**Parcel sorting tilt-tray robot**

**Who needs it and why**
- A national postal operator is tendering for small floor robots for its regional sorting centres.
- Each robot takes one parcel at a loading station, drives to a chute and tips the parcel in sideways.
- Volume: 3,000 robots a year.

**Parcels**
- Up to 5 kg and 350 × 250 mm, with the centre of mass up to 100 mm from the tray's middle.
- Friction on the tray up to 0.4.
- Parcels may drop 100 mm onto the tray.
- A parcel clears the robot within 1.5 s and lands beyond the robot's side.

**Driving**
- 2.5 m/s, with 1.5 m/s² of acceleration and braking.
- Turns on the spot within a 550 mm circle.
- Finds its way by optical markers on the deck.
- Crosses deck joints with steps of up to 2 mm.
- The tray stays level on the move, even if the power fails.

**Size and mass**
- At most 230 mm high with the tray level, to suit the loading stations.
- At most 15 kg, so that one person can lift it off the deck.

**Energy**
- Four hours of work on a charge; recharged within 10 minutes.
- Must fit the existing docks: two sprung contacts, 46 mm apart and 57 mm above the deck, giving 30 A at up to 28 V.

**Safety and surroundings**
- Dry indoor deck, fenced; staff enter only when the robots stand still.
- A stop button on each robot cuts its drives without relying on software.
- A returning tray that meets an obstruction gives way instead of crushing it.

**Service**
- The operator's own technicians maintain the robots with hand tools.
- They reach the fuses and disconnect the battery without taking off the body's cover.

The designer's answer:

**1. What the parcel asks of the machine**

I plan for a 12 kg robot, so 17 kg laden.
- Acceleration takes 17 × 1.5 = 26 N at the wheels.
- The worst tipping load lies 100 mm beyond the tray's middle, on the side away from the chute.
- The worst pitch comes from braking with the parcel 100 mm ahead.

**2. A round body on a middle axle**

Two driven wheels on the middle axle let the robot turn about its own centre. The plan is a 500 mm circle with flats 410 mm apart, so the corners sweep no more than the ends. A 500 × 410 mm rectangle would sweep √(500² + 410²) = 647 mm, which is too much.

Each 76 mm wheel sits directly on a gearmotor's 12 mm shaft.
- Speed: 640 rpm gives 2.55 m/s.
- Torque: 26 N × 0.038 m / 2 = 0.5 N m per wheel, against 1.0 rated.
- Bearings: at most about 100 N radial in driving and tipping, against 300 rated. The blow of a dropped parcel comes on top and must be tested.

**3. One sprung caster keeps the drive wheels down**

With two rigid casters, a 2 mm step would lift the drive wheels. The rear caster is therefore rigid and the front one sits on a sprung arm, with 3.8 mm of travel up and 3.1 mm down.

It presses with 25 N. With the empty robot's mass over the axle, the rear caster answers with 25 × 158 / 186 = 21 N. Together they take 46 of 118 N, which leaves 61% on the drive wheels.

Braking with the parcel ahead asks 49 N × 0.1 m = 4.9 N m, plus about 3.0 from deceleration. At its buffer the caster gives 49 N × 0.158 m = 7.7 N m. The battery behind the axle should bring this to about 8.6 against 7.9. That margin is thin: the robot's centre of mass must be worked out from its parts, and the braking tested.

The spring is pressed by only 1.8 mm, so height errors change its force noticeably. Shims of 0 to 3 mm set it on a scale.

**4. Where the tray can hinge**

- *On the centreline:* with the pin 50 mm below the rim, the low rim of a 388 mm tray at 50° lies 194 × cos 50° + 50 × sin 50° = 163 mm from the middle, inside the 205 mm side. That place is inside the body, so the tray would strike the shell long before 50°.
- *On supports under the tray, 58 mm from the middle:* 13 mm of gap over 97 mm of floor is used up after about 8°.
- *Inside the shell, near the centre of the shoulder's round:* the tray swings round the shoulder with about 18 mm of room, and its low rim ends about 24 mm beyond the side. I choose this.

Straight arms would need long slits in the roof. Two swan-neck arms curved about the pin, at 124 mm mean radius, always pass through the same 21 × 31 mm openings. Thin plates close their pockets, so they pass smoothly.

The tray's side slopes 25°. At 50° of tilt it still falls by 25°, and tan 25° = 0.47 exceeds the friction of 0.4.

**5. Tipping and locking with one crank**

The parcel asks 49 N × 0.28 m = 13.7 N m at the hinge, and the tray about 2.3 more.

A gearmotor on the hinge would have to give all 16 N m. Its 52 mm body would also reach 180 + 26 = 206 mm, outside the flat side. Instead, a 35.5 mm crank pulls an 83 mm lever through a link. That asks about 7 N m at the crank, against 7.5 rated and 15 peak.

At rest the crank lies on a stop 5° past dead centre, so the tray stays down without power or a brake.

The link pulls solid but pushes through a spring of 15 to 34 N. Its 11 mm of give is about 8° at the tray. The spring adds at most 34 × 83 / 253 = 11 N at the carrier's far edge.

**6. Catching a dropped parcel ahead of the sensor**

Two rubber pads on the roof hold up the level tray's right side, and the hinge arms its left. Two polyurethane bumpers stand 1 mm below the carrier and 3 mm above the home sensor's face. Aluminium columns take their load to the chassis, to keep a parcel dropped on the front half from driving the carrier into the sensor. It isn't shown yet that the bumpers yield less than 3 mm under the parcel's 49 N × 0.1 m = 4.9 J; their stiffness must be worked out before the drop test. Both bumpers stand ahead of the middle; at the rear a pad passes part of the blow to the roof, which must be tested.

**7. Ten-minute charging chooses the battery**

Charging 4 Ah at 30 A takes 8 minutes, a rate that rules out ordinary lithium-ion packs. I use a 24 V, 96 Wh lithium titanate pack. At an average of 24 W it lasts 4 hours.

The contacts are 30 × 15 mm plates in a rear recess.

**8. Processes for 3,000 a year**

- **Shell, skirt, tray, window, charge port:** injection moulded, with draft and even walls. The shell's screw holes are slots that point to the middle, since the two covers may shrink differently. Its handholds are open to the seam, so they need no slides in the mould.
- **Chassis:** 5 mm aluminium, laser-cut. Bores and slots for the drives' and hinge's dowels are cut in one set-up.
- **Tilt frame, caster mounts, stands and battery cradle:** laser-cut sheet, bent with 2 mm radii.
- **Drive brackets:** sawn from stock aluminium angle and milled.
- **Hinge arms:** die-cast aluminium, with drafted pockets and a milled seat.
- **Hubs, columns, the link's barrel, gland and plunger:** turned from bar. The tyres are moulded onto the hubs.
- **Crank and lever:** cut from C45, with reamed bores.
- **Bought:** three gearmotors, casters, rod ends, battery, sensors, buttons, bumpers and pads.

**9. Cables**

- No wire crosses the tray's hinge.
- Battery and charging leads are 8 mm² silicone; encoder cables are screened.
- The shell has one plug and a service loop, so it can be lifted before it is unplugged.
- The stop button acts on the drive relay, the transistors ahead of it and the motor bridges' off pins, none through software.

**10. Assembly**

1. Press nuts, studs and standoffs into the chassis; fit the drives, skirt and wheels.
2. Fit charge port and casters, and shim the front one; then fit sensors, boards and battery.
3. Fit the tilt motor with its crank.
4. Pin lever and arms to the hinge shaft on the bench, set the hinge on its dowels and bolt its link to the crank.
5. Fit columns and harnesses.
6. Lower the shell over the arms; fit bumpers and carrier.
7. Set the link's length, then fit hatch and tray.

**11. Service**

- Six tray screws and two hatch screws give access to the fuses, battery plug and link.
- Changing the battery or a drive takes the shell off.
- The tray lifts 8° by hand, so the robot must be lifted by its body, with the power switched off. Two gaps in the shell's sides, over the wheels, take the hands. They are 96 mm long and at least 28 mm high, and each lies between two of the shell's screws.

**12. Check against the brief**

| Target | Verdict |
|---|---|
| 5 kg, 100 mm off centre | Tipping: met, about 7 of 7.5 N m static; acceleration draws on the peak rating. Braking pitch: to be tested |
| 350 × 250 mm parcel | Met; its corners lie inside the rim, on the slopes |
| Friction 0.4 | Met, limit 0.47 |
| Clear in 1.5 s | To be tested; 0.5 s for the crank plus about 0.4 s of sliding |
| Lands beyond the side | Met, rim about 24 mm out |
| 100 mm drop | To be tested |
| 2.5 m/s, 1.5 m/s² | Met, 2.55 m/s; 0.5 of 1.0 N m |
| 550 mm circle | Met, about 501 mm |
| Optical markers | Reader fitted over a floor opening; to be tested |
| 2 mm steps | Met with one caster on a step at a time, 2 of 3.8 mm of travel |
| Tray level without power | Met |
| 230 mm high | Met, 205 mm |
| 15 kg, lifted by one person | About 12 kg estimated; to be weighed. Handholds over the wheels; grip and strength to be tested |
| 4 h | To be tested; no reserve at 24 W, so an ageing pack would miss it: the average draw must fall or the pack grow |
| 10 min charge | 8 min at full current; how far the current falls near 28 V is still to be calculated; to be tested |
| Dock | Met, 46 mm apart and 57 mm high |
| Stop without software | Met |
| Tray gives way | Missed in part: only over the last 8°, until the tilt drive can sense an obstruction |
| Hand tools, fuses and plug | Met |

**What stays open**
- A tray that jams near the crank's dead centre loads the link more than the 15 / 0.0355 = 422.5 N of mid-stroke, so the servo board must limit the motor's torque there. This limit isn't in the model yet; it must be set and tested.
- An obstruction that stops the tray with more than 8° left to close meets the motor's force. Near the hinge the closing gap can pinch, so the robot needs its fence and, before release, a tilt drive that senses the obstruction and reverses while the link's spring still has give; this must be tested, also close to the hinge. Still to be worked out are how to sense the link's give and how fast the tray may close: at 60 rpm the crank's pin moves at 223 mm/s, which can use up the 11 mm in 0.05 s. The model still lacks this drive.
- After a stop at full speed, I estimate about 2 m of run-out. It must be measured, and the operator has yet to say whether the fenced deck leaves that much room.
- Each hand lifts about 12 × 9.81 / 2 = 59 N by the 3 mm edge of the shell. The grip, and the hold of the shell's screws in the skirt, must be tested.

design.py (build123d, millimetres) builds the pieces and their assembly, and ends with product, the parts list, where each made piece names the folder of its shop programs. Its other words: bodies: what moves as one, the first standing still; joins: how the copies of a body hold; joints: a tree, each at 0 in the pose drawn; lifted: off the floor for this move; flexible: thin and springy; stops: copies that meet at the end of a range; loops: pins that close a linkage; followers: pushed along until they touch; rolls: how it runs on the floor; springs: their two ends; order: each copy with the way it comes from, and how far; show: about six seconds of the product at work; along: threaded on before the wire is fixed; bends: pressed aside as the other moves; carries: the load of its use; yearly: how many are made in a year; spec: the ratings, loads, sizes and flows of such a product; drives: what moves each axis; tools: tool points with their payload; harnesses: wires and cables with their ends, holds and runs, cut to length. Part 1 of 3:

FILE: design.py
"""Tilt-tray parcel sorting robot, 5 kg class. X is forward, Y left, Z up; the origin is on the floor between the wheels."""
import functools
import math

from build123d import *


UP = (Align.CENTER, Align.CENTER, Align.MIN)
DOWN = (Align.CENTER, Align.CENTER, Align.MAX)


def tan(degrees):
    return math.tan(math.radians(degrees))


def polar(r, degrees, x=0, y=0):
    return x + r * math.cos(math.radians(degrees)), y + r * math.sin(math.radians(degrees))


def grid(dx, dy, x=0, y=0):
    """The four corners of a hole pattern."""
    return [(x + i * dx / 2, y + j * dy / 2) for i in (1, -1) for j in (1, -1)]


def both_sides(*points):
    return [(x, side * y) for x, y in points for side in (1, -1)]


# Standard holes, by thread
PITCH = {3: 0.5, 4: 0.7, 5: 0.8, 6: 1}
CLEAR = {3: 3.4, 4: 4.5, 5: 5.5}
CLINCH_HOLE = {3: 4.2, 4: 5.4, 5: 6.4}
SINK = {3: 6.8, 4: 9, 5: 11.2}  # ISO 10642 heads
DRILL_POINT = 118
DOWEL_SEAT, DOWEL_HOLE = 3.98, 4.03  # press and slip fit of an ISO 2338 4 m6 dowel
SHAFT_TAP, CAP_TAP, FLOOR_TAP, GUIDE_TAP, ARM_TAP = 12, 9, 13, 10, 9.5  # depths of blind threads
DOWEL_IN, DOWEL_OUT = 6, 4  # of a dowel's length, above and in the chassis

# Body
LENGTH, WIDTH, CORNER_R = 500, 410, 70  # the plan is a circle with two flats
WALL, DRAFT, SEAM_GAP = 3, 1, 0.4
ROOT_R = WALL / 2  # inside corners of the wheel houses and the charge port
WAIST_Z = 70  # shell and skirt have the full plan at this height
SHELL_TOP, SHOULDER_R = 135, 20
TAIL_X, TAIL_SLOPE, TAIL_BLEND = -212, 16, 40  # the top falls away at the tail
SEAM = [(-256, 84), (-246, 75), (-231, 64), (-201, 51), (-160, 46), (-101, 56), (-53, 72), (0, 81), (44, 75), (92, 61), (140, 49), (185, 44), (225, 47), (256, 54)]  # x, z
ARCH_R, ARCH_SPLAY, ARCH_Y = 41, 5, 176  # wheel house: radius, lean of its sides, its back face
WELL_INSET, WELL_D, WELL_NOTCH_Z = 9.5, 8.5, 110
WELLS = both_sides((162, 177.5), (57, 195.5), (-66, 195.5), (-198, 136.5))
WELL_FLOOR, PILLAR_D = 85, 10
WELL_SLOT = 5.5  # the screws' slots point to the middle: each takes up 0.75 of unlike shrinkage either way, and the shell stays centred
FLANGE_INSET = 14  # the skirt's floor flange
GATE_R, GATE_TURNS, GATE_RELIEF = LENGTH / 2 - FLANGE_INSET, (41, 139, -139, -41), 6  # the stubs of its gates stand free in holes of the chassis, so it seats flat
SKIRT_STUDS, SKIRT_SCREWS = both_sides((219, 74)), both_sides((98, 186), (-104, 186), (-219, 74))
SKIRT_RIBS = both_sides((241, 42), (210, 125), (82, 199), (-152, 190), (-222, 102))
SHELL_RIBS_X, SHELL_RIBS_Y = (-110, -20, 46), (-100, -30)
CROSS_RIB_Y, CROSS_RIB_L, LONG_RIB_L = -35, 220, 330
RIB_T, RIB_H = 1.4, 6
WINDOW = [(156, 106), (149, 93), (58, 92), (50, 77)]  # y, z of one half
WINDOW_T, WINDOW_SUNK, WINDOW_LAP = 2, 1, 5
PORT_W, PORT_H, PORT_R, PORT_Z, PORT_GAP = 88, 38, 5, 63, 0.3
SHUT_OFF = 3  # lean of the sides of the port's notch, where core and cavity shut on each other
PORT_BACK, PORT_BACK_R = -230, 2.5  # the charge port's inner face and its rounded edge
PORT_SCREWS, PORT_FEET_Y = both_sides((32, 16)), (12, 36)  # z, y
CONTACT_L, CONTACT_H, CONTACT_T, CONTACT_R, CONTACT_SUNK = 30, 15, 2, 2, 0.6
CONTACT_Y, CONTACT_Z, LAMP_Z = 23, 57, 72
HAND_X, HAND_L, HAND_Z = -4.5, 96, 110  # the handholds lie between two shell screws, and their upper edge just under the hinge shaft
BUTTON_X, BUTTON_Z, BUTTON_PITCH = -219, 127, 26
PANEL_X, PANEL_L, PANEL_W = BUTTON_X - 10, 42, 2 * BUTTON_PITCH + 24
POST_X, POST_Y = 195, 58
PAD_SEAT_D, PAD_SUNK = 21, 0.8  # the tray's weight and the link's spring press the pads by 0.2
HATCH_AT, HATCH_L, HATCH_W, HATCH_T = (-4, 114), 260, 76, 2  # over the fuses, the battery's plug and the link's barrel
HATCH_OPENING, HATCH_SCREW_X, HATCH_BOSS_D, HATCH_BOSS_H = (232, 66), 123, 8, 9
HOME_X, HOME_L = 127, 22
HOME_GAP = 4  # to the carrier, set by the sensor's nuts; it is sure to switch at 4.8
BUMPERS, BUMPER_D, BUMPER_H = [(HOME_X, 22), (60, 2)], 15, 8  # they catch the carrier under a dropped parcel, 3 above the sensor's face
COLUMN_D, COLUMN_NECK, COLUMN_TAP = 10, 7, 12  # each stands on a column from the chassis, which also holds the roof

# Tray
TRAY_Z, TRAY_WALL = 148, 3.5  # its underside
TRAY_RIM = (248, 194, 202, 60)  # half length, half width, end and corner radius
TRAY_FLOOR = (198, 155, 440, 123)
TRAY_END_SLOPE, TRAY_SIDE_SLOPE, TRAY_BLEND = 47, 25, 35
TRAY_RIBS = [(62 * k, -168 if abs(k) == 2 else -176) for k in range(-2, 3)]
TRAY_SCREWS = both_sides(*[(67 * k, 50) for k in (2, 1, -1)])
SLEEVE_D, SLEEVE_FLANGE_D, SLEEVE_FLANGE_T, SLEEVE_PLAY = 12, 18, 1.2, 0.5  # sleeves take the screws' force and let the tray expand
TRAY_KEY_AT, TRAY_KEY_L, TRAY_KEY_W, TRAY_KEY_H = (100, 60), 12, 2.4, 4  # the tray lies flat only the right way round
CARRIER_L, CARRIER_W, CARRIER_T, CARRIER_TAB, CARRIER_NOTCH = 412, 146, 4, 32, 23
CARRIER_Z = TRAY_Z - CARRIER_T

# Chassis
FLOOR_GAP, CHASSIS_T, CHASSIS_INSET = 10, 5, 6
DECK = FLOOR_GAP + CHASSIS_T
SHEET, BEND_R = 2, 2  # all bent brackets

# Wheels; each drive unit is drawn along its axle, from the gearmotor's face outward
WHEEL_D, TYRE_W, HUB_D = 76, 22, 55
CAP_T, CAP_RIM, CAP_DISH_D, CAP_BLEND = 2.6, 4, 48, 3  # the cap is dished inside a raised rim
AXLE_Z = WHEEL_D / 2
CAP_SCREWS = [polar(12.5, a) for a in (90, 210, 330)]
CAP_HOLES, CAP_HOLE_D = [polar(19, a) for a in (30, 150, 270)], 2.5
MOTOR_Y = 165
MOTOR_SIDE, MOTOR_PILOT, MOTOR_SCREWS = 42, 22, grid(31, 31)  # NEMA 17 face
DRIVE_GEAR, TILT_GEAR, MOTOR_L, ENCODER_L = 28, 60, 52, 16  # lengths of the gearmotors' sections
OUTLET_UP, OUTLET_OUT = 13, 24  # where the motors' leads come out, from the axis
SHAFT_D, COLLAR_D, HUB_AT = 12, 15, 9  # the gearmotors' outputs; a hub is drawn against the collar
BRACKET_L, BRACKET_H, BRACKET_FOOT, BRACKET_T, BRACKET_SKIM = 78, 50, 40, 5, 0.5  # stock angle, its foot milled square
BRACKET_FOOT_T, BRACKET_NOTCH, BRACKET_NOTCH_R = BRACKET_T - BRACKET_SKIM, 50, 4
BRACKET_SCREWS, BRACKET_DOWELS = grid(64, 20, 0, 23), [(32, 23), (-32, 23)]  # across the axle, and inward from the heel
HUB_BOSS_D, HUB_BOSS_L, HUB_RIM_D, HUB_RIM_W, HUB_RECESS_D, HUB_RECESS = 24, 5, 64, 16, 17, 8
HUB_L = HUB_BOSS_L + TYRE_W
HUB_WASHER_T = 2  # DIN 7349
SHAFT_END = HUB_AT + HUB_L - HUB_RECESS - 0.5
KEY_W, KEY_L, KEY_SUNK, KEY_AT, KEYWAY_TO = 4, 16, 2.5, HUB_AT + 9, 7.8  # DIN 6885
HUB_BORE = SHAFT_D  # H7

# Casters; the front one is on a sprung arm that lies across the robot
CASTER_X, CASTER_D, CASTER_W, CASTER_H, CASTER_TRAIL = 172, 40, 15, 52, 14
CASTER_TOP, CASTER_SCREWS, CASTER_OPENING = 46, grid(36, 36), 74
BRIDGE_LEG, BRIDGE_FOOT, BRIDGE_SCREWS = 42, 63, grid(28, 110)
PIVOT_Y, PIVOT_Z, PIVOT_D, PIVOT_BUSH = -100, 42, 8, (10, 10, 15)  # the bush's diameter, length and flange
PIVOT_BLOCK, PIVOT_SCREW_X, PIVOT_BORE = (57, 15, 35), 18, PIVOT_D + 0.03
SPRUNG_W, SPRUNG_END, SPRUNG_FLANGE, SPRUNG_EAR = 64, 25, 11, 9
CLIP_X, CLIP_GROOVE, PIVOT_L = SPRUNG_W / 2 + 0.4, 7, 72  # for DIN 6799 clips
CLIP_SLOT = 1.1  # the standard's groove is 0.94 wide
GUIDE_Y, GUIDE_DROP, GUIDE_RISE, GUIDE_HOLE = -50, 1.8, 2.2, 12  # at the caster that is 3.1 down, and 3.8 up to a rubber buffer; the nose then clears the deck by 4
PILLAR_BAR, PILLAR_NECK, SEAT_D, SEAT_FLANGE_D, SEAT_FLANGE_T = 16, 9, 17, 25, 1.5
BUFFER_T, BUFFER_BORE = 3, PILLAR_NECK + 0.5
GUIDE_Z = CASTER_H + SHEET + GUIDE_RISE + BUFFER_T  # top of the pillar
# The caster presses with 25 N, which leaves 60% of the weight on the drive wheels, and with 49 N at the buffer.
# That holds 8.6 N m of pitch; braking at 1.5 m/s2 with 5 kg lying 100 ahead of the middle asks 7.9.
SPRING_D, SPRING_WIRE, SPRING_COILS, SPRING_FREE, SPRING_L = 24, 3, 3, 24, 22.2
SHIM_BORE, SHIM_D, SHIM_T = 18, 25, 1.5  # DIN 988; 0 to 3 thick, chosen on a scale so that the caster presses with 25 +-1 N
SEAT_H = SPRING_L + SHIM_T - GUIDE_RISE - BUFFER_T + SEAT_FLANGE_T
SWING = [round(math.degrees(math.asin(gap / (GUIDE_Y + d / 2 - PIVOT_Y))), 2) for gap, d in ((-GUIDE_DROP, PILLAR_BAR), (GUIDE_RISE, SEAT_D))]

# Tray hinge: two swan necks, curved about a shaft and pinned to it. The shaft lies near the centre of the left shoulder's round, so the tray swings round it with a finger's room.
HINGE_Y, HINGE_Z, TILT, PIN_D = 180, 118, 50, 14
ARM_T, ARM_W, ARM_R = 18, 24, 124  # along and across the hinge, mean radius
COVER_T, COVER_INSET = 1, 0.3  # a bonded plate shuts each neck's pockets, so that it passes the shell smooth
BLOCK_X, BLOCK_T, BLOCK_FOOT, BLOCK_SCREWS, BLOCK_DOWELS = 124, 12, (128, 186), (136, 178), (147, 167)
HINGE_BUSH, END_PLAY = (16, 12, 22), 0.5  # the bush's diameter, length and flange
ARM_HUB_D, ARM_HUB_L, ARM_HUB_R, ARM_HUB_X = 24, 13, 3, BLOCK_X + BLOCK_T + 1 + END_PLAY
ARM_LEG_W, ARM_LEG_T, ARM_WALL = (22, 18), 8, 3.5  # the leg's width at hub and neck
ARM_SCREW_X, ARM_SCREW_Y = 200, (52.5, 64.5)
ARM_STOCK, PIN_BORE, PIN_END = 0.8, PIN_D + 0.03, ARM_HUB_X + ARM_HUB_L + 0.5

# Tilt drive: crank and link pull a lever on the hinge shaft. At rest the crank lies on a stop, 5 degrees past dead centre.
LEVER, LEVER_ANGLE, LEVER_T, LEVER_END_D = 83, 277, 12, 18
CRANK, CRANK_ANGLE, LINK, LINK_ANGLE = 35.5, 336, 116, 343
LEVER_PIN = polar(LEVER, LEVER_ANGLE, HINGE_Y, HINGE_Z)
CRANK_PIN = polar(-LINK, LINK_ANGLE, *LEVER_PIN)
CRANK_Y, CRANK_Z = polar(-CRANK, CRANK_ANGLE, *CRANK_PIN)
TILT_GEAR_D, TILT_PILOT, TILT_SCREWS, TILT_OUTPUT_L, TILT_KEY_L = 52, 28, grid(30, 30), 25, 20
CRANK_T, CRANK_HUB_D, CRANK_END_D = 20, 26, 18
CRANK_TAIL, CRANK_SLIT, CRANK_SCREW_X = 19, 2, -12  # a screw across the slit clamps the hub on shaft and key
STOP_D, STOP_L = 10, 10
STOP_AT = polar((CRANK_END_D + STOP_D) / 2, CRANK_ANGLE - 80, *CRANK_PIN)
BALL_W, ROD_END_H = 9, 30
# The link pulls solid, but pushes through a spring of 15 to 34 N. The tray so closes with little more than its weight, and lifts 8 degrees by hand while the crank is locked.
LINK_GIVE, THREAD_RELIEF = 11, 1.5
PLUNGER_D, PLUNGER_HEAD_T, PLUNGER_STUD = 8, 3, 10
GLAND_THREAD, GLAND_PITCH, GLAND_L, GLAND_AF, GLAND_HEX = 12, 1, 12, 14, 3.5
LINK_SPRING_D, LINK_SPRING_WIRE, LINK_SPRING_COILS, LINK_SPRING_FREE, LINK_SPRING_L = 10.4, 1, 7, 30.5, 22
BARREL_D, BARREL_BORE, BARREL_FLOOR, BARREL_STUD, BARREL_VENT = 15, GLAND_THREAD - GLAND_PITCH, 2.5, 14.5, 3
GLAND_BORE, PLUNGER_SHANK, PLUNGER_HEAD_D, BARREL_TAP = PLUNGER_D, PLUNGER_D - 0.06, BARREL_BORE - 0.2, GLAND_L - GLAND_HEX + 2 * GLAND_PITCH
GLAND_AT = LINK - ROD_END_H - LINK_GIVE - GLAND_L  # along the link, from the crank
BARREL_AT = GLAND_AT - PLUNGER_HEAD_T - LINK_SPRING_L - BARREL_FLOOR
BARREL_L = GLAND_AT + GLAND_L - GLAND_HEX - BARREL_AT
SPACER_D, SPACER_L, SPACER_SUNK = 12, 6, 2  # the link bolts clamp each ball on a hardened spacer
SPACER_SEAT = SPACER_D - 0.04
FRAME_X, FRAME_HALF, FRAME_DEPTH, FRAME_FOOT, FRAME_TOP = 68, 55, 44, 19, 112  # the gearmotor's face lies at FRAME_X
FRAME_FOOT_FROM, FRAME_SCREWS = 8, grid(20, 133, 26)
FRAME_NOTCH = (76, 34, 6)  # width, top and corner radius of the cable way
FRAME_KNEE, FRAME_PILOT = DECK + SHEET + BEND_R + 2, TILT_PILOT + 0.2
CRANK_X = FRAME_X + TILT_OUTPUT_L - CRANK_T
BALL_OFF = SPACER_L - SPACER_SUNK + BALL_W / 2
LINK_X = CRANK_X + CRANK_T + BALL_OFF

# Battery, boards and sensors
BATTERY, BATTERY_AT = (90, 165, 76), (-89, -72.5)
STRIP_L, STRIP_W, STRIP_T, STRIP_R = 150, 30, 2, 3
FOAM_T, FOAM_SQUEEZE, FOAM_Y = 5, 1.4, 60  # two pads under the strap press with about 40 N each
BATTERY_TOP = DECK + SHEET + STRIP_T + BATTERY[2]
STRAP_LEG, STRAP_FOOT, STRAP_SCREW = 84, 105, 97
CRADLE_L, CRADLE_H, CRADLE_BASE_W, CRADLE_R, CRADLE_SCREWS = 100, 50, 84, 14, grid(56, 184)  # its walls hold the pack fore and aft
BOARD_T, BOARD_EDGE, STANDOFF_H, TALL_STANDOFF_H = 1.6, 4.5, 12, 55
POWER_BOARD, POWER_AT = (80, 132), (-81, 106, FLOOR_GAP + STANDOFF_H)
SERVO_BOARD, SERVO_AT = (90, 130), (90, -107, FLOOR_GAP + STANDOFF_H)
MAIN_BOARD, MAIN_AT = (72, 90), (0, -73.5, DECK + TALL_STANDOFF_H)
SENSOR_Z, SENSOR_SCREW_Y = 86, 12
STAND_W, STAND_TOP, STAND_FOOT, STAND_SCREWS = 40, 93, 21, both_sides((13, 12))
READER, READER_OPENING = (44, 36, 30), (38, 46)
RANGER, RANGER_X = (22, 36, 18), 211
PORT_STAND_W, PORT_STAND_TOP = 88, 41
TIE_MOUNT, TIE_MOUNT_H = 13, 4.5


def board_holes(size, at=(0, 0)):
    return grid(size[0] - 2 * BOARD_EDGE, size[1] - 2 * BOARD_EDGE, *at[:2])


# What is fastened to the chassis; under the nose, which dips in braking, all is flush
DRIVE_FEET = [(x, side * (MOTOR_Y + BRACKET_T - along)) for side in (1, -1) for x, along in BRACKET_SCREWS]
DRIVE_DOWELS = [(x, side * (MOTOR_Y + BRACKET_T - along)) for side in (1, -1) for x, along in BRACKET_DOWELS]
HINGE_DOWELS = [(end * (BLOCK_X + BLOCK_T / 2), y) for end in (1, -1) for y in BLOCK_DOWELS]
DOWELS = [*DRIVE_DOWELS, *HINGE_DOWELS]
DOWEL_BORES, DOWEL_SLOT_L = DOWELS[::2], 6  # one dowel of each pair locates in a bore; the other clocks in a slot that points to it
DOWEL_SLOTS = [Location((x, y), math.degrees(math.atan2(y - v, x - u))) for (u, v), (x, y) in zip(DOWEL_BORES, DOWELS[1::2])]
FRAME_FEET = [(FRAME_X + SHEET - x, CRANK_Y + y) for x, y in FRAME_SCREWS]
BRIDGE_FEET = [(x - CASTER_X, y) for x, y in BRIDGE_SCREWS]
STAND_FEET = [(-READER[0] / 2 - x, y) for x, y in STAND_SCREWS]
RANGER_FEET = [(RANGER_X + x, y) for x, y in STAND_SCREWS]
NOSE_STUDS, STUD_D, STUD_WASHER_T = [*SKIRT_STUDS, *RANGER_FEET], 4, 0.8
PORT_FEET = both_sides(*[(PORT_BACK + STAND_SCREWS[0][0], y) for y in PORT_FEET_Y])
STRAP_FEET = [(BATTERY_AT[0], BATTERY_AT[1] + side * STRAP_SCREW) for side in (1, -1)]
CRADLE_FEET = [(BATTERY_AT[0] + x, BATTERY_AT[1] + y) for x, y in CRADLE_SCREWS]
M4_FEET = [*SKIRT_SCREWS, *BRIDGE_FEET, *STAND_FEET, *PORT_FEET, *STRAP_FEET, *CRADLE_FEET]
M5_FEET = [*DRIVE_FEET, *FRAME_FEET]
SUNK_BELOW = [(CASTER_X, GUIDE_Y), *[(CASTER_X + end * PIVOT_SCREW_X, PIVOT_Y) for end in (1, -1)], *BUMPERS]
GATES = [polar(GATE_R, turn) for turn in GATE_TURNS]
FROM_BELOW = [(end * (BLOCK_X + BLOCK_T / 2), y) for end in (1, -1) for y in BLOCK_SCREWS]
LOW_POSTS = [*board_holes(POWER_BOARD, POWER_AT), *board_holes(SERVO_BOARD, SERVO_AT)]
TALL_POSTS = board_holes(MAIN_BOARD, MAIN_AT)

# What is fastened to the shell
PADS = [(POST_X, -POST_Y), (-POST_X, -POST_Y)]
HATCH_SCREWS = [(HATCH_AT[0] + end * HATCH_SCREW_X, HATCH_AT[1]) for end in (1, -1)]


def outline(points, radius=0):
    """A polygon, with its corners rounded."""
    area = sum(a[0] * b[1] - a[1] * b[0] for a, b in zip(points, [*points[1:], points[0]]))
    with BuildSketch() as sketch:
        Polygon(*(points if area > 0 else points[::-1]), align=None)
        if radius:
            fillet(sketch.vertices(), radius)
    return sketch.sketch


def half_section(*points):
    """The section of a round piece about Z, from (radius, z) points."""
    return Plane.XZ * outline(points)


def barrel(half_length, half_width, end_r, corner_r):
    """An outline of two end arcs, two flat sides and four round corners."""
    hub, corner_y = half_length - end_r, half_width - corner_r
    angle = math.degrees(math.asin(corner_y / (end_r - corner_r)))
    flat = hub + polar(end_r - corner_r, angle)[0]
    x, y = hub + polar(end_r, angle)[0], polar(end_r, angle)[1]
    with BuildSketch() as sketch:
        with BuildLine():
            for s in (1, -1):
                RadiusArc((s * flat, -s * half_width), (s * x, -s * y), -corner_r)
                ThreePointArc((s * x, -s * y), (s * half_length, 0), (s * x, s * y))
                RadiusArc((s * x, s * y), (s * flat, s * half_width), -corner_r)
                Line((s * flat, s * half_width), (-s * flat, s * half_width))
        make_face()
    return sketch.sketch


def plan(inset):
    """The body's outline from above, drawn in by inset."""
    return barrel(LENGTH / 2 - inset, WIDTH / 2 - inset, LENGTH / 2 - inset, CORNER_R - inset)


def outward(x, y):
    """The direction in which the body's wall faces near a point, in degrees."""
    corner_y = WIDTH / 2 - CORNER_R
    reach = math.sqrt((LENGTH / 2 - CORNER_R) ** 2 - corner_y**2)
    u, v = abs(x), abs(y)
    if v * reach > u * corner_y:
        u, v = max(u - reach, 0), v - corner_y
    return math.degrees(math.atan2(math.copysign(v, y), math.copysign(u, x)))


def at_wall(points):
    """Places whose X points out through the wall."""
    return [Location((x, y), outward(x, y)) for x, y in points]


def seam_height(x):
    (x0, z0), (x1, z1) = next(pair for pair in zip(SEAM, SEAM[1:]) if pair[1][0] >= x)
    return z0 + (z1 - z0) * (x - x0) / (x1 - x0)


@functools.cache
def below_seam(lift=0):
    """All that lies under the wavy joint of shell and skirt."""
    wave = [(x, z + lift) for x, z in SEAM]
    with BuildPart() as below:
        with BuildSketch(Plane.XZ):
            with BuildLine():
                Spline(*wave)
                Polyline(wave[-1], (LENGTH, wave[-1][1]), (LENGTH, -100), (-LENGTH, -100), (-LENGTH, wave[0][1]), wave[0])
            make_face()
        extrude(amount=2 * WIDTH)
    return Pos(0, WIDTH) * below.part


@functools.cache
def shell_body(inset):
    """The shell's outer form, or the room that lies inset inside it."""
    top, knee = SHELL_TOP - inset, TAIL_X + inset * tan(TAIL_SLOPE / 2)
    with BuildPart() as body:
        extrude(plan(inset - WAIST_Z * tan(DRAFT)), amount=SHELL_TOP + 10, taper=DRAFT)
        with BuildSketch(Plane.XZ.offset(-WIDTH)) as side:
            add(outline([(LENGTH, -1), (LENGTH, top), (knee, top), (knee - 100, top - 100 * tan(TAIL_SLOPE)), (knee - 100, -1)]))
            fillet(side.vertices().sort_by_distance((knee, top, 0))[0], TAIL_BLEND - inset)
        extrude(amount=2 * WIDTH, mode=Mode.INTERSECT)
        crown = [e for e in body.edges() if e.bounding_box().min.Z > WAIST_Z and not (e.geom_type == GeomType.LINE and e.bounding_box().size.X < 0.01)]
        fillet(crown, SHOULDER_R - inset)
    return body.part


@functools.cache
def skirt_body(inset):
    """The skirt's outer form, or the room that lies inset inside it."""
    with BuildPart() as body:
        extrude(Plane.XY.offset(100).rotated((180, 0, 0)) * plan(inset - (100 - WAIST_Z) * tan(DRAFT)), amount=100 - DECK - inset, taper=DRAFT)
        fillet(body.edges().group_by(Axis.Z)[0], WALL + 2 - inset)
    return body.part


def wheel_house(grow):
    """The hollows that the two wheels run in, larger by grow."""
    r = ARCH_R + grow
    x, z = polar(r, ARCH_SPLAY)
    foot = x + (AXLE_Z + z) * tan(ARCH_SPLAY)
    with BuildPart() as house:
        with BuildSketch(Plane.XZ):
            with BuildLine():
                ThreePointArc((x, AXLE_Z + z), (0, AXLE_Z + r), (-x, AXLE_Z + z))
                Polyline((-x, AXLE_Z + z), (-foot, 0), (foot, 0), (x, AXLE_Z + z))
            make_face()
        extrude(amount=-WIDTH)
        lean = 100 * tan(DRAFT)
        extrude(Plane.YZ.offset(-WHEEL_D) * outline([(ARCH_Y - grow, 0), (WIDTH - 1, 0), (WIDTH - 1, 100), (ARCH_Y - grow + lean, 100)]), amount=2 * WHEEL_D, mode=Mode.INTERSECT)
        fillet(house.faces().sort_by(Axis.Y)[0].edges().sort_by(Axis.Z)[1:], ROOT_R + grow)
        mirror(about=Plane.XZ)
    return house.part


def axle_slot(grow=0):
    """The slots, open below, by which the wheel houses drop over the hubs."""
    r = HUB_BOSS_D / 2 + 2 + grow
    with BuildPart() as slot:
        extrude(Plane.XZ.offset(ARCH_Y - 2 * WALL) * outline([(-r - 3, -30), (r + 3, -30), (r, AXLE_Z + r), (-r, AXLE_Z + r)], r - 1), amount=4 * WALL)
        mirror(about=Plane.XZ)
    return slot.part


def window_prism(grow):
    """The window's outline, larger by grow, drawn along X through the nose."""
    with BuildPart() as prism:
        with BuildSketch(Plane.YZ.offset(LENGTH / 2 - CORNER_R - 5)) as sketch:
            add(outline([*WINDOW, *[(-y, z) for y, z in WINDOW[::-1]]]))
            if grow:
                offset(amount=grow, kind=Kind.INTERSECTION)
            fillet(sketch.vertices(), 2)
        extrude(amount=2 * CORNER_R)
    return prism.part


def make_shell():
    with BuildPart() as inside:  # what stands into the room
        with BuildSketch(Plane.XY.offset(SHELL_TOP)):
            with Locations(*at_wall(WELLS)):
                with Locations((WELL_INSET, 0)):
                    SlotCenterToCenter(2 * WELL_INSET, WELL_D + 5.4)
        extrude(amount=WELL_FLOOR - WALL - SHELL_TOP, taper=0.6)
        with BuildSketch(Plane.XY.offset(SHELL_TOP)):
            with Locations((PANEL_X, 0)):
                RectangleRounded(PANEL_L + 2 * WALL, PANEL_W + 2 * WALL, 5 + WALL)
        extrude(amount=BUTTON_Z - WALL - SHELL_TOP, taper=3)
        with BuildSketch(Plane.XY.offset(SHELL_TOP)):
            add(hatch_outline(WALL))
        extrude(amount=-HATCH_T - WALL, taper=3)
        with Locations(*[(x, y, SHELL_TOP) for x, y in HATCH_SCREWS]):
            Cone(HATCH_BOSS_D / 2, HATCH_BOSS_D / 2 + 0.2, HATCH_BOSS_H, align=DOWN)
        for place, size in [*[((x, CROSS_RIB_Y), (RIB_T + 0.3, CROSS_RIB_L)) for x in SHELL_RIBS_X], *[((0, y), (LONG_RIB_L, RIB_T + 0.3)) for y in SHELL_RIBS_Y]]:
            with BuildSketch(Plane.XY.offset(SHELL_TOP - 1)):
                with Locations(place):
                    Rectangle(*size)
            extrude(amount=1 - WALL - RIB_H, taper=DRAFT)
    with BuildPart() as room:
        add(shell_body(WALL))
        add(inside.part, mode=Mode.SUBTRACT)
    with BuildPart() as shell:
        add(shell_body(0))
        add(room.part, mode=Mode.SUBTRACT)
        add(below_seam(SEAM_GAP / 2), mode=Mode.SUBTRACT)
        add(window_prism(0), mode=Mode.SUBTRACT)
        add(port_notch(1), mode=Mode.SUBTRACT)
        add(hand_notch(), mode=Mode.SUBTRACT)
        with Locations(*[(x, y, WELL_FLOOR) for x, y in WELLS]):  # screw wells
            Cone(WELL_D / 2, WELL_D / 2 + 60 * tan(0.6), 60, align=UP, mode=Mode.SUBTRACT)
        with BuildSketch(Plane.XY.offset(WELL_FLOOR)):
            with Locations(*[Location((x, y), math.degrees(math.atan2(y, x))) for x, y in WELLS]):
                SlotOverall(WELL_SLOT, CLEAR[4])
        extrude(amount=-WALL, mode=Mode.SUBTRACT)
        for place in at_wall(WELLS):  # each breaks out through the shoulder
            extrude(place * (Plane.YZ * outline([(-2.5, WELL_NOTCH_Z), (2.5, WELL_NOTCH_Z), (3.8, SHELL_TOP + 5), (-3.8, SHELL_TOP + 5)], 1.5)), amount=2 * WELL_INSET, mode=Mode.SUBTRACT)
            with BuildSketch(Plane(place * Pos(0, 0, WELL_NOTCH_Z + 2))):  # keeps the wall even
                Rectangle(WELL_INSET - WALL - 0.3, 4.6, align=(Align.MIN, Align.CENTER))
            extrude(amount=WELL_FLOOR - WELL_NOTCH_Z - 2, taper=0.6, mode=Mode.SUBTRACT)
        with BuildSketch(Plane.XY.offset(SHELL_TOP + 1)):  # button panel
            with Locations((PANEL_X, 0)):
                RectangleRounded(PANEL_L, PANEL_W, 5)
        extrude(amount=BUTTON_Z - SHELL_TOP - 1, taper=3, mode=Mode.SUBTRACT)
        with BuildSketch(Plane.XY.offset(SHELL_TOP + 1)):
            with Locations(*[(BUTTON_X, k * BUTTON_PITCH) for k in (-1, 0, 1)], (HOME_X, 0)):
                Circle(6.15)
            with Locations(*PADS):
                Circle(3.2)
            with Locations(*BUMPERS):
                Circle(COLUMN_NECK / 2 + 0.5)
            with Locations((POST_X, POST_Y), (-POST_X, POST_Y)):  # hinge arms
                RectangleRounded(ARM_T + 3, ARM_W + 7, 2)
        extrude(amount=-15, mode=Mode.SUBTRACT)
        with Locations(*[(x, y, SHELL_TOP) for x, y in PADS]):  # seats of the rest pads
            Cone(PAD_SEAT_D / 2, PAD_SEAT_D / 2 + 0.1, PAD_SUNK, align=DOWN, mode=Mode.SUBTRACT)
        with BuildSketch(Plane.XY.offset(SHELL_TOP)):  # the hatch's ledge and opening
            add(hatch_outline(0.5))
        extrude(amount=-HATCH_T, taper=3, mode=Mode.SUBTRACT)
        with BuildSketch(Plane.XY.offset(SHELL_TOP - HATCH_BOSS_H)):
            with Locations(HATCH_AT):
                RectangleRounded(*HATCH_OPENING, 5)
        extrude(amount=HATCH_BOSS_H, taper=DRAFT, mode=Mode.SUBTRACT)
        with Locations(*[(x, y, SHELL_TOP - HATCH_T) for x, y in HATCH_SCREWS]):  # for M3 inserts
            Cylinder(2, 5, align=DOWN, mode=Mode.SUBTRACT)
    return shell.part


def hatch_outline(grow):
    with BuildSketch() as sketch:
        with Locations(HATCH_AT):
            RectangleRounded(HATCH_L + 2 * grow, HATCH_W + 2 * grow, 8 + grow)
    return sketch.sketch


def make_hatch():
    with BuildPart() as hatch:
        extrude(hatch_outline(0), amount=HATCH_T)
        with Locations(*HATCH_SCREWS):
            Hole(CLEAR[3] / 2)
    return hatch.part


def port_notch(side):
    """The gap for the charge port in the shell (side 1) or the skirt (side -1); it widens toward the seam."""
    edge, half = PORT_Z + side * (PORT_H / 2 + PORT_GAP), PORT_W / 2 + PORT_GAP - PORT_R * tan(SHUT_OFF)
    far, wide = edge - side * 60, half + 60 * tan(SHUT_OFF)
    with BuildPart() as notch:
        extrude(Plane.YZ.offset(-LENGTH / 2 - 5) * outline([(-half, edge), (half, edge), (wide, far), (-wide, far)], PORT_R), amount=14)
    return notch.part


def hand_notch():
    """The gaps in the shell's sides by which the robot is lifted; like the charge port's, they widen toward the seam."""
    half, far = HAND_L / 2, HAND_Z - 60
    wide = half + 60 * tan(SHUT_OFF)
    with BuildPart() as notch:
        extrude(Plane.XZ.offset(WIDTH / 2 - 3 * WALL) * outline([(HAND_X - half, HAND_Z), (HAND_X + half, HAND_Z), (HAND_X + wide, far), (HAND_X - wide, far)], PORT_R), amount=4 * WALL)
        mirror(about=Plane.XZ)
    return notch.part


def make_skirt():
    top = WELL_FLOOR - WALL
    with BuildPart() as ribs:  # they rise past the seam and locate the shell
        for place in at_wall(SKIRT_RIBS):
            with BuildSketch(Plane.XY.offset(DECK + 1)):
                with Locations(place):
                    Rectangle(14, RIB_T + 0.9)
            extrude(amount=seam_height(place.position.X) + RIB_H - DECK, taper=0.55)
        for place in at_wall(WELLS):  # up to the seam the pillars are joined to the wall
            with BuildSketch(Plane.XY.offset(DECK + 1)):
                with Locations(place):
                    Rectangle(2 * WELL_INSET, PILLAR_D + 0.8, align=(Align.MIN, Align.CENTER))
            extrude(amount=seam_height(place.position.X) + 2 - DECK, taper=0.55)
        add(skirt_body(WALL / 2), mode=Mode.INTERSECT)
    with BuildPart() as over:  # the room that the shell's wall takes
        add(shell_body(-2))
        add(shell_body(WALL + 0.3), mode=Mode.SUBTRACT)
        add(below_seam(-SEAM_GAP / 2), mode=Mode.SUBTRACT)
    with BuildPart() as room:  # rounded where the wheel houses meet wall and floor
        add(skirt_body(WALL))
        add(wheel_house(WALL), mode=Mode.SUBTRACT)
        fillet(room.edges(Select.NEW), ROOT_R)
    with BuildPart() as skirt:
        add(skirt_body(0))
        add(below_seam(-SEAM_GAP / 2), mode=Mode.INTERSECT)
        add(wheel_house(2 * WALL) & skirt_body(WALL / 2))  # their crowns rise past the seam
        add(room.part, mode=Mode.SUBTRACT)
        with BuildSketch():  # the floor is a flange with sixteen lugs
            add(plan(FLANGE_INSET))
            with Locations(*at_wall([*SKIRT_STUDS, *SKIRT_SCREWS, *WELLS])):
                with Locations((10, 0)):
                    SlotCenterToCenter(20, 16, mode=Mode.SUBTRACT)
            with Locations(*both_sides((0, WIDTH / 2))):
                Rectangle(2 * ARCH_R + 16, WIDTH - 2 * (ARCH_Y - WALL), mode=Mode.SUBTRACT)
        extrude(amount=DECK + 2 * WALL, mode=Mode.SUBTRACT)
        add(ribs.part)
        add(over.part, mode=Mode.SUBTRACT)
        add(wheel_house(0), mode=Mode.SUBTRACT)
        add(axle_slot(), mode=Mode.SUBTRACT)
        add(port_notch(-1), mode=Mode.SUBTRACT)
        with Locations(*[(x, y, top) for x, y in WELLS]):  # pillars with M4 inserts
            Cone(PILLAR_D / 2 + 0.7, PILLAR_D / 2, top - DECK - 1, align=DOWN)
            Cylinder(2.5, 10, align=DOWN, mode=Mode.SUBTRACT)
        with Locations(*[(x, y, DECK) for x, y in WELLS]):  # cored from below
            Cone(3.6, 3, top - DECK - 12, align=UP, mode=Mode.SUBTRACT)
        for place in at_wall(WELLS):
            with BuildSketch(Plane(place * Pos(0, 0, DECK))):
                Rectangle(5, 6.2, align=(Align.MIN, Align.CENTER))
            extrude(amount=seam_height(place.position.X) - DECK, taper=0.6, mode=Mode.SUBTRACT)
        with Locations(*[(x, y, DECK) for x, y in SKIRT_STUDS + SKIRT_SCREWS]):
            Cylinder(2.4, WALL, align=UP, mode=Mode.SUBTRACT)
    return skirt.part


def nose(inset):
    """The cone that the shell's end walls lie on, drawn in by inset."""
    with BuildPart() as cone:
        Cone(LENGTH / 2 - inset + WAIST_Z * tan(DRAFT), LENGTH / 2 - inset - WAIST_Z * tan(DRAFT), 2 * WAIST_Z, rotation=(0, 0, 90), align=UP)
    return cone.part


def make_window():
    with BuildPart() as flange:  # bonded behind the wall
        add(window_prism(WINDOW_LAP))
        add(nose(WALL + 0.1), mode=Mode.INTERSECT)
    with BuildPart() as hollow:
        add(window_prism(-WINDOW_T - 0.2))
        add(nose(WINDOW_SUNK + WINDOW_T), mode=Mode.INTERSECT)
    with BuildPart() as window:
        add(window_prism(-0.2))
        add(nose(WINDOW_SUNK), mode=Mode.INTERSECT)
        add(flange.part)
        add(nose(WALL + WINDOW_T - 0.2), mode=Mode.SUBTRACT)
        add(hollow.part, mode=Mode.SUBTRACT)
    return window.part


@functools.cache
def dish(inset):
    """The tray's underside as a solid that runs on past the rim; with inset, the face that far above it."""
    x, y, end_r, corner_r = TRAY_FLOOR
    x, y, high = x - inset * tan(TRAY_END_SLOPE / 2), y - inset * tan(TRAY_SIDE_SLOPE / 2), 70
    ends, sides = high / tan(TRAY_END_SLOPE), high / tan(TRAY_SIDE_SLOPE)
    brim_r = end_r + ends + (sides - ends) * (end_r - corner_r) / (y - corner_r)  # keeps the corners tangent all the way up
    with BuildPart() as body:
        floor = Plane.XY.offset(TRAY_Z + inset) * barrel(x, y, end_r, corner_r)
        brim = Plane.XY.offset(TRAY_Z + inset + high) * barrel(x + ends, y + sides, brim_r, corner_r + ends)
        loft([floor, brim], ruled=True)
        fillet(body.edges().group_by(Axis.Z)[0], TRAY_BLEND - inset)
    return body.part


def make_tray():
    with BuildPart() as tray:
        extrude(Plane.XY.offset(TRAY_Z - 1) * barrel(*TRAY_RIM), amount=68)
        add(dish(TRAY_WALL), mode=Mode.SUBTRACT)
        walls = [f for f in tray.faces() if abs(f.normal_at().Z) < 0.01]
        fillet([e for f in walls for e in f.edges() if e.bounding_box().min.Z > TRAY_Z], 1.2)
        add(dish(0), mode=Mode.INTERSECT)
        for x, y in TRAY_RIBS:  # low ribs on the side that rises
            root, into = min(dish(TRAY_WALL).find_intersection_points(Axis((x, y, 0), (0, 0, 1))), key=lambda hit: hit[0].Z)
            with BuildSketch(Plane(root + into * 0.3, Vector(1, 0, 0).cross(into), -into)):
                SlotOverall(25, 3.5)
            extrude(amount=1.8, taper=30)
        with Locations(*[(x, y, TRAY_Z + TRAY_WALL) for x, y in TRAY_SCREWS]):
            Cone(SLEEVE_FLANGE_D / 2 + SLEEVE_PLAY, SLEEVE_FLANGE_D / 2 + SLEEVE_PLAY + 0.1, SLEEVE_FLANGE_T, align=DOWN, mode=Mode.SUBTRACT)
            Hole(SLEEVE_D / 2 + SLEEVE_PLAY)
        with BuildSketch(Plane.XY.offset(TRAY_Z)):
            with Locations(TRAY_KEY_AT):
                SlotOverall(TRAY_KEY_L, TRAY_KEY_W)
        extrude(amount=-TRAY_KEY_H, taper=3)
    return tray.part


def make_tray_sleeve():
    with BuildPart() as sleeve:
        Cylinder(SLEEVE_D / 2, TRAY_WALL, align=DOWN)
        Cylinder(SLEEVE_FLANGE_D / 2, SLEEVE_FLANGE_T, align=DOWN)
        CounterSinkHole(CLEAR[5] / 2, SINK[5] / 2, counter_sink_angle=90)
    return sleeve.part


def port_face(grow):
    """The charge port's outline from behind; X is the robot's y."""
    with BuildSketch() as sketch:
        with Locations((0, PORT_Z)):
            RectangleRounded(PORT_W + 2 * grow, PORT_H + 2 * grow, PORT_R + grow)
    return sketch.sketch


def make_charge_port():
    floor = Plane.YZ.offset(PORT_BACK - WALL)
    with BuildPart() as recess:
        loft([floor * port_face(-WALL), floor.offset(-20) * port_face(20 * tan(DRAFT) - WALL)])
        fillet(recess.edges().group_by(Axis.X)[-1], ROOT_R)
    with BuildPart() as back:
        extrude(floor * port_face(0), amount=WALL, taper=DRAFT)
        fillet(back.edges().group_by(Axis.X)[-1], PORT_BACK_R)
    with BuildPart() as port:
        extrude(floor * port_face(0), amount=-20, taper=DRAFT)
        add(nose(0.3), mode=Mode.INTERSECT)
        add(back.part)
        add(recess.part, mode=Mode.SUBTRACT)
        with BuildSketch(floor):  # screw tab
            with Locations((0, PORT_SCREWS[0][0] + 9)):
                RectangleRounded(2 * PORT_SCREWS[0][1] + 16, 32, 5)
        extrude(amount=WALL, taper=DRAFT)
        fillet(port.edges().sort_by_distance((PORT_BACK - WALL, 0, PORT_Z - PORT_H / 2))[0], ROOT_R)
        with BuildSketch(floor):  # beds for the contacts
            with Locations((CONTACT_Y, CONTACT_Z), (-CONTACT_Y, CONTACT_Z)):
                RectangleRounded(CONTACT_L + 0.4, CONTACT_H + 0.4, CONTACT_R)
        extrude(amount=CONTACT_SUNK, mode=Mode.SUBTRACT)
        with BuildSketch(floor):
            with Locations((CONTACT_Y, CONTACT_Z), (-CONTACT_Y, CONTACT_Z)):
                Circle(CLEAR[5] / 2)
            with Locations((0, LAMP_Z)):
                Circle(4.1)
            with Locations(*[(y, z) for z, y in PORT_SCREWS]):
                Circle(CLEAR[4] / 2)
        extrude(amount=WALL, mode=Mode.SUBTRACT)
    return port.part


def make_charge_contact():
    with BuildPart() as contact:
        with BuildSketch():
            RectangleRounded(CONTACT_L, CONTACT_H, CONTACT_R)
            Circle(2.5, mode=Mode.SUBTRACT)  # for the M5 press stud
        extrude(amount=CONTACT_T)
    return contact.part


def drilled(d, depth, thread=0, tapped=0):
    """A blind hole down from z = 0, with the drill's point, and the tapped part of it at the thread's size."""
    with BuildPart() as hole:
        revolve(half_section((0, 0), (d / 2, 0), (d / 2, -depth), (0, -depth - d / 2 / tan(DRILL_POINT / 2))))
        if thread:
            Cylinder(thread / 2, tapped, align=DOWN)
    return hole.part


def tapped(thread, depth):
    return drilled(thread - PITCH[thread], depth + 3 * PITCH[thread], thread, depth)


def facing(origin, way):
    """A place whose Z points that way."""
    return Plane(origin, z_dir=way).location


def strip(points):
    """The section of sheet that is bent at right angles along a middle line."""
    line = [Vector(p) for p in points]
    normals = [Vector(0, 0, 1).cross((b - a).normalized()) for a, b in zip(line, line[1:])]
    mitres = [normals[0], *[a + b for a, b in zip(normals, normals[1:])], normals[-1]]
    left, right = ([p + m * side * SHEET / 2 for p, m in zip(line, mitres)] for side in (1, -1))
    with BuildSketch() as sketch:
        add(outline([(p.X, p.Y) for p in left + right[::-1]]))
        for k in range(1, len(line) - 1):
            inner, outer = (left[k], right[k]) if normals[k - 1].cross(normals[k]).Z > 0 else (right[k], left[k])
            fillet(sketch.vertices().sort_by_distance(inner)[0], BEND_R)
            fillet(sketch.vertices().sort_by_distance(outer)[0], BEND_R + SHEET)
    return sketch.sketch


def hat(foot, leg, base, under):
    """The middle line (y, z) of a hat bracket that stands on base, and whose top has that underside."""
    half = [(foot, base + SHEET / 2), (leg, base + SHEET / 2), (leg, under + SHEET / 2)]
    return [*[(-y, z) for y, z in half], *half[::-1]]


def angle(top):
    """The middle line (x, z) of an angle bracket on the chassis."""
    return [(SHEET / 2, top), (SHEET / 2, DECK + SHEET / 2), (STAND_FOOT, DECK + SHEET / 2)]


BRIDGE_LINE = hat(BRIDGE_FOOT, BRIDGE_LEG, DECK, CASTER_H)
STRAP_LINE = hat(STRAP_FOOT, STRAP_LEG, DECK + SHEET, BATTERY_TOP + FOAM_T - FOAM_SQUEEZE)


def chassis_blank():
    """The chassis from above, without what locates the dowels."""
    with BuildSketch() as blank:
        add(plan(CHASSIS_INSET))
        with Locations(*both_sides((0, ARCH_Y + 30))):
            RectangleRounded(2 * ARCH_R + 4, 60, 4, mode=Mode.SUBTRACT)
        with Locations((CASTER_X, 0), (-CASTER_X, 0)):
            Circle(CASTER_OPENING / 2, mode=Mode.SUBTRACT)
        RectangleRounded(*READER_OPENING, 4, mode=Mode.SUBTRACT)
        for places, d in ((M4_FEET, CLINCH_HOLE[4]), (M5_FEET, CLINCH_HOLE[5]), (LOW_POSTS, CLINCH_HOLE[3]), (FROM_BELOW, CLEAR[5]), (TALL_POSTS, CLEAR[3]), (NOSE_STUDS, STUD_D), (GATES, GATE_RELIEF)):
            with Locations(*places):
                Circle(d / 2, mode=Mode.SUBTRACT)
    return blank.sketch


def make_chassis():
    with BuildPart() as plate:
        with BuildSketch(Plane.XY.offset(FLOOR_GAP)):
            add(chassis_blank())
            with Locations(*DOWEL_BORES):
                Circle(DOWEL_HOLE / 2, mode=Mode.SUBTRACT)
            with Locations(*DOWEL_SLOTS):
                SlotOverall(DOWEL_SLOT_L, DOWEL_HOLE, mode=Mode.SUBTRACT)
        extrude(amount=CHASSIS_T)
        with Locations(*[facing((x, y, FLOOR_GAP), (0, 0, -1)) for x, y in SUNK_BELOW]):
            CounterSinkHole(CLEAR[5] / 2, SINK[5] / 2, counter_sink_angle=90)
    return plate.part


def make_drive_bracket():
    """Drawn about the axle, with Z inward from its heel."""
    base = DECK - AXLE_Z
    with BuildPart() as bracket:
        with Locations((0, base)):
            Box(BRACKET_L, BRACKET_H - BRACKET_SKIM, BRACKET_T, align=(Align.CENTER, Align.MIN, Align.MIN))
            Box(BRACKET_L, BRACKET_FOOT_T, BRACKET_FOOT, align=(Align.CENTER, Align.MIN, Align.MIN))
        Hole(MOTOR_PILOT / 2)  # H7
        chamfer(bracket.edges().filter_by(GeomType.CIRCLE).sort_by(Axis.Z)[-1], 0.5)
        with Locations(*MOTOR_SCREWS):
            Hole(CLEAR[3] / 2)
        with BuildSketch(Plane.XZ.offset(-base)):
            with Locations((0, BRACKET_T + BRACKET_FOOT)):  # the gearmotor lies in this notch
                RectangleRounded(BRACKET_NOTCH, 2 * BRACKET_FOOT, BRACKET_NOTCH_R)
            with Locations(*BRACKET_SCREWS):
                Circle(CLEAR[5] / 2)
            with Locations(*BRACKET_DOWELS):
                Circle(DOWEL_SEAT / 2)
        extrude(amount=-BRACKET_FOOT_T, mode=Mode.SUBTRACT)
    return bracket.part


def ring(bore, d, length, edge=0):
    with BuildPart() as part:
        Cylinder(d / 2, length, align=UP)
        Cylinder(bore / 2, length, align=UP, mode=Mode.SUBTRACT)
        if edge:
            chamfer(part.edges().filter_by(GeomType.CIRCLE), edge)
    return part.part


def hub_profile():
    """The hub's outside, (radius, z), from the boss to the outer face; the tyre grips the raised rim, which is knurled."""
    boss, r, rim, edge = HUB_BOSS_D / 2, HUB_D / 2, HUB_RIM_D / 2, (TYRE_W - HUB_RIM_W) / 2
    return [(boss - 0.5, 0), (boss, 0.5), (boss, HUB_BOSS_L), (r, HUB_BOSS_L), (r, HUB_BOSS_L + edge), (rim, HUB_BOSS_L + edge), (rim, HUB_L - edge), (r, HUB_L - edge), (r, HUB_L)]


def make_hub():
    bore, recess = HUB_BORE / 2, HUB_RECESS_D / 2
    with BuildPart() as hub:
        revolve(half_section(*hub_profile(), (recess + 0.5, HUB_L), (recess, HUB_L - 0.5), (recess, HUB_L - HUB_RECESS), (bore, HUB_L - HUB_RECESS), (bore, 0.4), (bore + 0.4, 0)))
        Box(KEY_W, KEYWAY_TO, HUB_L, align=(Align.CENTER, Align.MIN, Align.MIN), mode=Mode.SUBTRACT)
        with Locations(*[(x, y, HUB_L) for x, y in CAP_SCREWS]):
            add(tapped(3, CAP_TAP), mode=Mode.SUBTRACT)
    return hub.part


def make_tyre():
    with BuildPart() as tyre:
        revolve(half_section(*hub_profile()[3:], (WHEEL_D / 2, HUB_L), (WHEEL_D / 2, HUB_BOSS_L)))
        fillet(tyre.edges().filter_by(GeomType.CIRCLE).group_by(SortBy.RADIUS)[-1], 3)
    return tyre.part


def cap_profile():
    """The hub cap's outside, (radius, z), from its pilot to its rim."""
    pilot, r = HUB_RECESS_D / 2 - 0.05, HUB_D / 2
    return [(pilot - 0.3, -1.2), (pilot, -0.9), (pilot, 0), (r, 0), (r, CAP_RIM - 1.5), (r - 0.6, CAP_RIM - 0.5), (r - 2, CAP_RIM)]

def make_hub_cap():
    with BuildPart() as hollow:
        with Locations((0, 0, CAP_T)):
            Cylinder(CAP_DISH_D / 2, 2 * CAP_BLEND, align=UP)
        fillet(hollow.edges().sort_by(Axis.Z)[0], CAP_BLEND)
    with BuildPart() as cap:
        revolve(half_section((0, cap_profile()[0][1]), *cap_profile(), (0, CAP_RIM)))
        add(hollow.part, mode=Mode.SUBTRACT)
        with Locations(*[(x, y, CAP_T) for x, y in CAP_SCREWS]):
            CounterSinkHole(CLEAR[3] / 2, SINK[3] / 2, counter_sink_angle=90)
        with Locations(*CAP_HOLES):
            Hole(CAP_HOLE_D / 2)
    return cap.part


def make_caster_bridge():
    with BuildPart() as bridge:
        extrude(Plane.YZ * strip(BRIDGE_LINE), amount=CASTER_TOP / 2 + 2, both=True)
        with Locations(*BRIDGE_SCREWS):
            Hole(CLEAR[4] / 2)
        with Locations(*CASTER_SCREWS):
            Hole(CLINCH_HOLE[4] / 2)
    return bridge.part


def sprung_flange():
    """The lower edge (y, z) of the caster arm's flanges, from the caster to the pivot's ear."""
    ear = PIVOT_Z - CASTER_H - SPRUNG_EAR
    return [(SPRUNG_END, -SPRUNG_FLANGE), (PIVOT_Y + SPRUNG_EAR, ear), (PIVOT_Y - SPRUNG_EAR, ear)]


def make_sprung_plate():
    mid, tail = (SPRUNG_W - SHEET) / 2, PIVOT_Y - SPRUNG_EAR
    with BuildPart() as plate:
        extrude(Plane.XZ * strip([(-mid, -CASTER_H), (-mid, SHEET / 2), (mid, SHEET / 2), (mid, -CASTER_H)]), amount=2 * tail, both=True)
        extrude(Plane.YZ * outline([*sprung_flange(), (tail, 2 * SHEET), (SPRUNG_END, 2 * SHEET)]), amount=SPRUNG_W, both=True, mode=Mode.INTERSECT)
        with Locations((0, GUIDE_Y)):
            Hole(GUIDE_HOLE / 2)
        with Locations(*CASTER_SCREWS):
            Hole(CLINCH_HOLE[4] / 2)
        with Locations(facing((0, PIVOT_Y, PIVOT_Z - CASTER_H), (1, 0, 0))):
            Hole(PIVOT_BORE / 2)
    return plate.part


def make_pivot_block():
    with BuildPart() as block:
        Box(*PIVOT_BLOCK, align=UP)
        with Locations(facing((0, 0, PIVOT_Z - DECK), (1, 0, 0))):
            Hole(PIVOT_BUSH[0] / 2)  # H7
        with Locations(*[facing((end * PIVOT_SCREW_X, 0, 0), (0, 0, -1)) for end in (1, -1)]):
            add(tapped(5, FLOOR_TAP), mode=Mode.SUBTRACT)
    return block.part


def make_pivot_pin():
    with BuildPart() as pin:
        Cylinder(PIVOT_D / 2, PIVOT_L)  # h9 bar
        chamfer(pin.edges().filter_by(GeomType.CIRCLE), 0.6)
        with Locations((0, 0, CLIP_X), (0, 0, -CLIP_X - CLIP_SLOT)):
            add(ring(CLIP_GROOVE, PIVOT_D + 1, CLIP_SLOT), mode=Mode.SUBTRACT)
    return pin.part


def make_spring_seat():
    """Its flange holds the spring down through the shim, and its foot carries the buffer that stops the caster's rise."""
    with BuildPart() as seat:
        Cylinder(SEAT_D / 2, SEAT_H, align=UP)
        with Locations((0, 0, SEAT_H)):
            Cylinder(SEAT_FLANGE_D / 2, SEAT_FLANGE_T, align=DOWN)
        Hole(CLEAR[5] / 2)
    return seat.part


def make_guide_pillar():
    """Its neck passes through the caster arm, and its shoulder stops the caster's drop."""
    with BuildPart() as pillar:
        Cylinder(PILLAR_BAR / 2, CASTER_H - GUIDE_DROP - DECK, align=UP)
        Cylinder(PILLAR_NECK / 2, GUIDE_Z - DECK, align=UP)
        rims = pillar.edges().filter_by(GeomType.CIRCLE).sort_by(Axis.Z)
        chamfer([rims[0], rims[-1]], 0.5)
        with Locations((0, 0, GUIDE_Z - DECK)):
            add(tapped(5, GUIDE_TAP), mode=Mode.SUBTRACT)
        with Locations(facing((0, 0, 0), (0, 0, -1))):
            add(tapped(5, FLOOR_TAP), mode=Mode.SUBTRACT)
    return pillar.part


def make_caster_spring():
    return ring(SPRING_D - 2 * SPRING_WIRE, SPRING_D, SPRING_L)


def make_spring_shim():
    return ring(SHIM_BORE, SHIM_D, SHIM_T)


def make_caster_buffer():
    return ring(BUFFER_BORE, SEAT_D, BUFFER_T)


def frame_cheek():
    """The tilt frame from the side, (x, z)."""
    return [(0, DECK), (FRAME_DEPTH, DECK), (FRAME_DEPTH, DECK + 20), (14, FRAME_TOP), (0, FRAME_TOP)]


def make_tilt_frame():
    mid, knee = FRAME_HALF - SHEET / 2, FRAME_KNEE
    with BuildPart() as frame:
        extrude(Plane.XY.offset(knee) * strip([(FRAME_DEPTH, -mid), (SHEET / 2, -mid), (SHEET / 2, mid), (FRAME_DEPTH, mid)]), amount=FRAME_TOP - knee)
        extrude(Plane.XZ * outline(frame_cheek()), amount=2 * FRAME_HALF, both=True, mode=Mode.INTERSECT)
        for side in (1, -1):  # feet
            line = [(side * mid, knee), (side * mid, DECK + SHEET / 2), (side * (FRAME_HALF + FRAME_FOOT), DECK + SHEET / 2)]
            extrude(Plane.YZ.offset(FRAME_FOOT_FROM) * strip(line), amount=FRAME_DEPTH - FRAME_FOOT_FROM)
        with BuildSketch(Plane.YZ):
            with Locations((0, CRANK_Z)):
                Circle(FRAME_PILOT / 2)
                with Locations(*TILT_SCREWS):
                    Circle(CLEAR[4] / 2)
            with Locations((CRANK_Y - STOP_AT[0], STOP_AT[1])):
                Circle(CLINCH_HOLE[5] / 2)
            RectangleRounded(FRAME_NOTCH[0], 2 * FRAME_NOTCH[1], FRAME_NOTCH[2])
        extrude(amount=SHEET, mode=Mode.SUBTRACT)
        with Locations(*FRAME_SCREWS):
            Hole(CLEAR[5] / 2)
    return frame.part


def crank_outline():
    hub, end = CRANK_HUB_D / 2, CRANK_END_D / 2
    flank = 180 - math.degrees(math.atan2(hub, CRANK) + math.acos(end / math.hypot(hub, CRANK)))
    with BuildSketch() as sketch:
        with BuildLine():
            Polyline(polar(end, flank, CRANK), (0, hub), (-CRANK_TAIL, hub), (-CRANK_TAIL, -hub), (0, -hub), polar(end, -flank, CRANK))
            ThreePointArc(polar(end, -flank, CRANK), (CRANK + end, 0), polar(end, flank, CRANK))
        make_face()
        fillet(sketch.vertices().group_by(Axis.X)[0], 2)
    return sketch.sketch


def make_crank():
    with BuildPart() as crank:
        extrude(crank_outline(), amount=CRANK_T)
        with BuildSketch():
            Circle(SHAFT_D / 2)  # H7
            Rectangle(KEYWAY_TO, KEY_W, align=(Align.MIN, Align.CENTER))  # DIN 6885
            Rectangle(CRANK_TAIL, CRANK_SLIT, align=(Align.MAX, Align.CENTER))
        extrude(amount=CRANK_T, mode=Mode.SUBTRACT)
        with Locations((CRANK, 0, CRANK_T)):
            CounterBoreHole(3, SPACER_SEAT / 2, SPACER_SUNK)  # M6
        with Locations(facing((CRANK_SCREW_X, 0, CRANK_T / 2), (0, 1, 0))):
            Cylinder(CLEAR[5] / 2, CRANK_HUB_D, align=UP, mode=Mode.SUBTRACT)
            Hole(2.5)  # M5
    return crank.part


def lever_outline():
    hub, end = ARM_HUB_D / 2, LEVER_END_D / 2
    flank = math.degrees(math.acos((hub - end) / LEVER))
    with BuildSketch() as sketch:
        with BuildLine():
            ThreePointArc(polar(hub, flank), (-hub, 0), polar(hub, -flank))
            Line(polar(hub, -flank), polar(end, -flank, LEVER))
            ThreePointArc(polar(end, -flank, LEVER), (LEVER + end, 0), polar(end, flank, LEVER))
            Line(polar(end, flank, LEVER), polar(hub, flank))
        make_face()
    return sketch.sketch


def make_tilt_lever():
    with BuildPart() as lever:
        extrude(lever_outline(), amount=LEVER_T)
        Hole(PIN_BORE / 2)
        with Locations((LEVER, 0, LEVER_T)):
            CounterBoreHole(3, SPACER_SEAT / 2, SPACER_SUNK)  # M6
        with Locations(facing((0, 0, LEVER_T / 2), (0, 1, 0))):
            Hole(SPRING_PIN_D / 2)
    return lever.part


def threaded_end(d, pitch, length):
    """A male thread, (radius, distance from its tip), with a chamfer at the tip and a relief at its shoulder."""
    r, root, relief = d / 2, d / 2 - 0.7 * pitch, length - THREAD_RELIEF
    return [(root, 0), (r, r - root), (r, relief), (root, relief), (root, length)]


def make_link_barrel():
    """Its M6 stud sets the link's length."""
    stud = [(r, z - BARREL_STUD) for r, z in threaded_end(6, PITCH[6], BARREL_STUD)]
    with BuildPart() as tube:
        revolve(half_section((0, -BARREL_STUD), *stud, (BARREL_D / 2, 0), (BARREL_D / 2, BARREL_L), (0, BARREL_L)))
        with Locations((0, 0, BARREL_L)):
            CounterBoreHole(BARREL_BORE / 2, GLAND_THREAD / 2, BARREL_TAP, BARREL_L - BARREL_FLOOR)  # M12 x 1
        with Locations(facing((0, 0, BARREL_FLOOR + BARREL_VENT), (1, 0, 0))):  # a vent, which also takes a pin spanner
            Hole(BARREL_VENT / 2)
    return tube.part


def make_link_gland():
    """It guides the plunger, whose head pulls on its tip."""
    with BuildPart() as gland:
        revolve(half_section((0, 0), *threaded_end(GLAND_THREAD, GLAND_PITCH, GLAND_L - GLAND_HEX), (0, GLAND_L - GLAND_HEX)))
        with BuildSketch(Plane.XY.offset(GLAND_L)):
            RegularPolygon(GLAND_AF / 2, 6, major_radius=False)
        extrude(amount=-GLAND_HEX)
        Hole(GLAND_BORE / 2)
        mouths = gland.edges().filter_by(GeomType.CIRCLE).group_by(SortBy.RADIUS)[0]
        chamfer(mouths.sort_by(Axis.Z)[0], 0.3)
    return gland.part
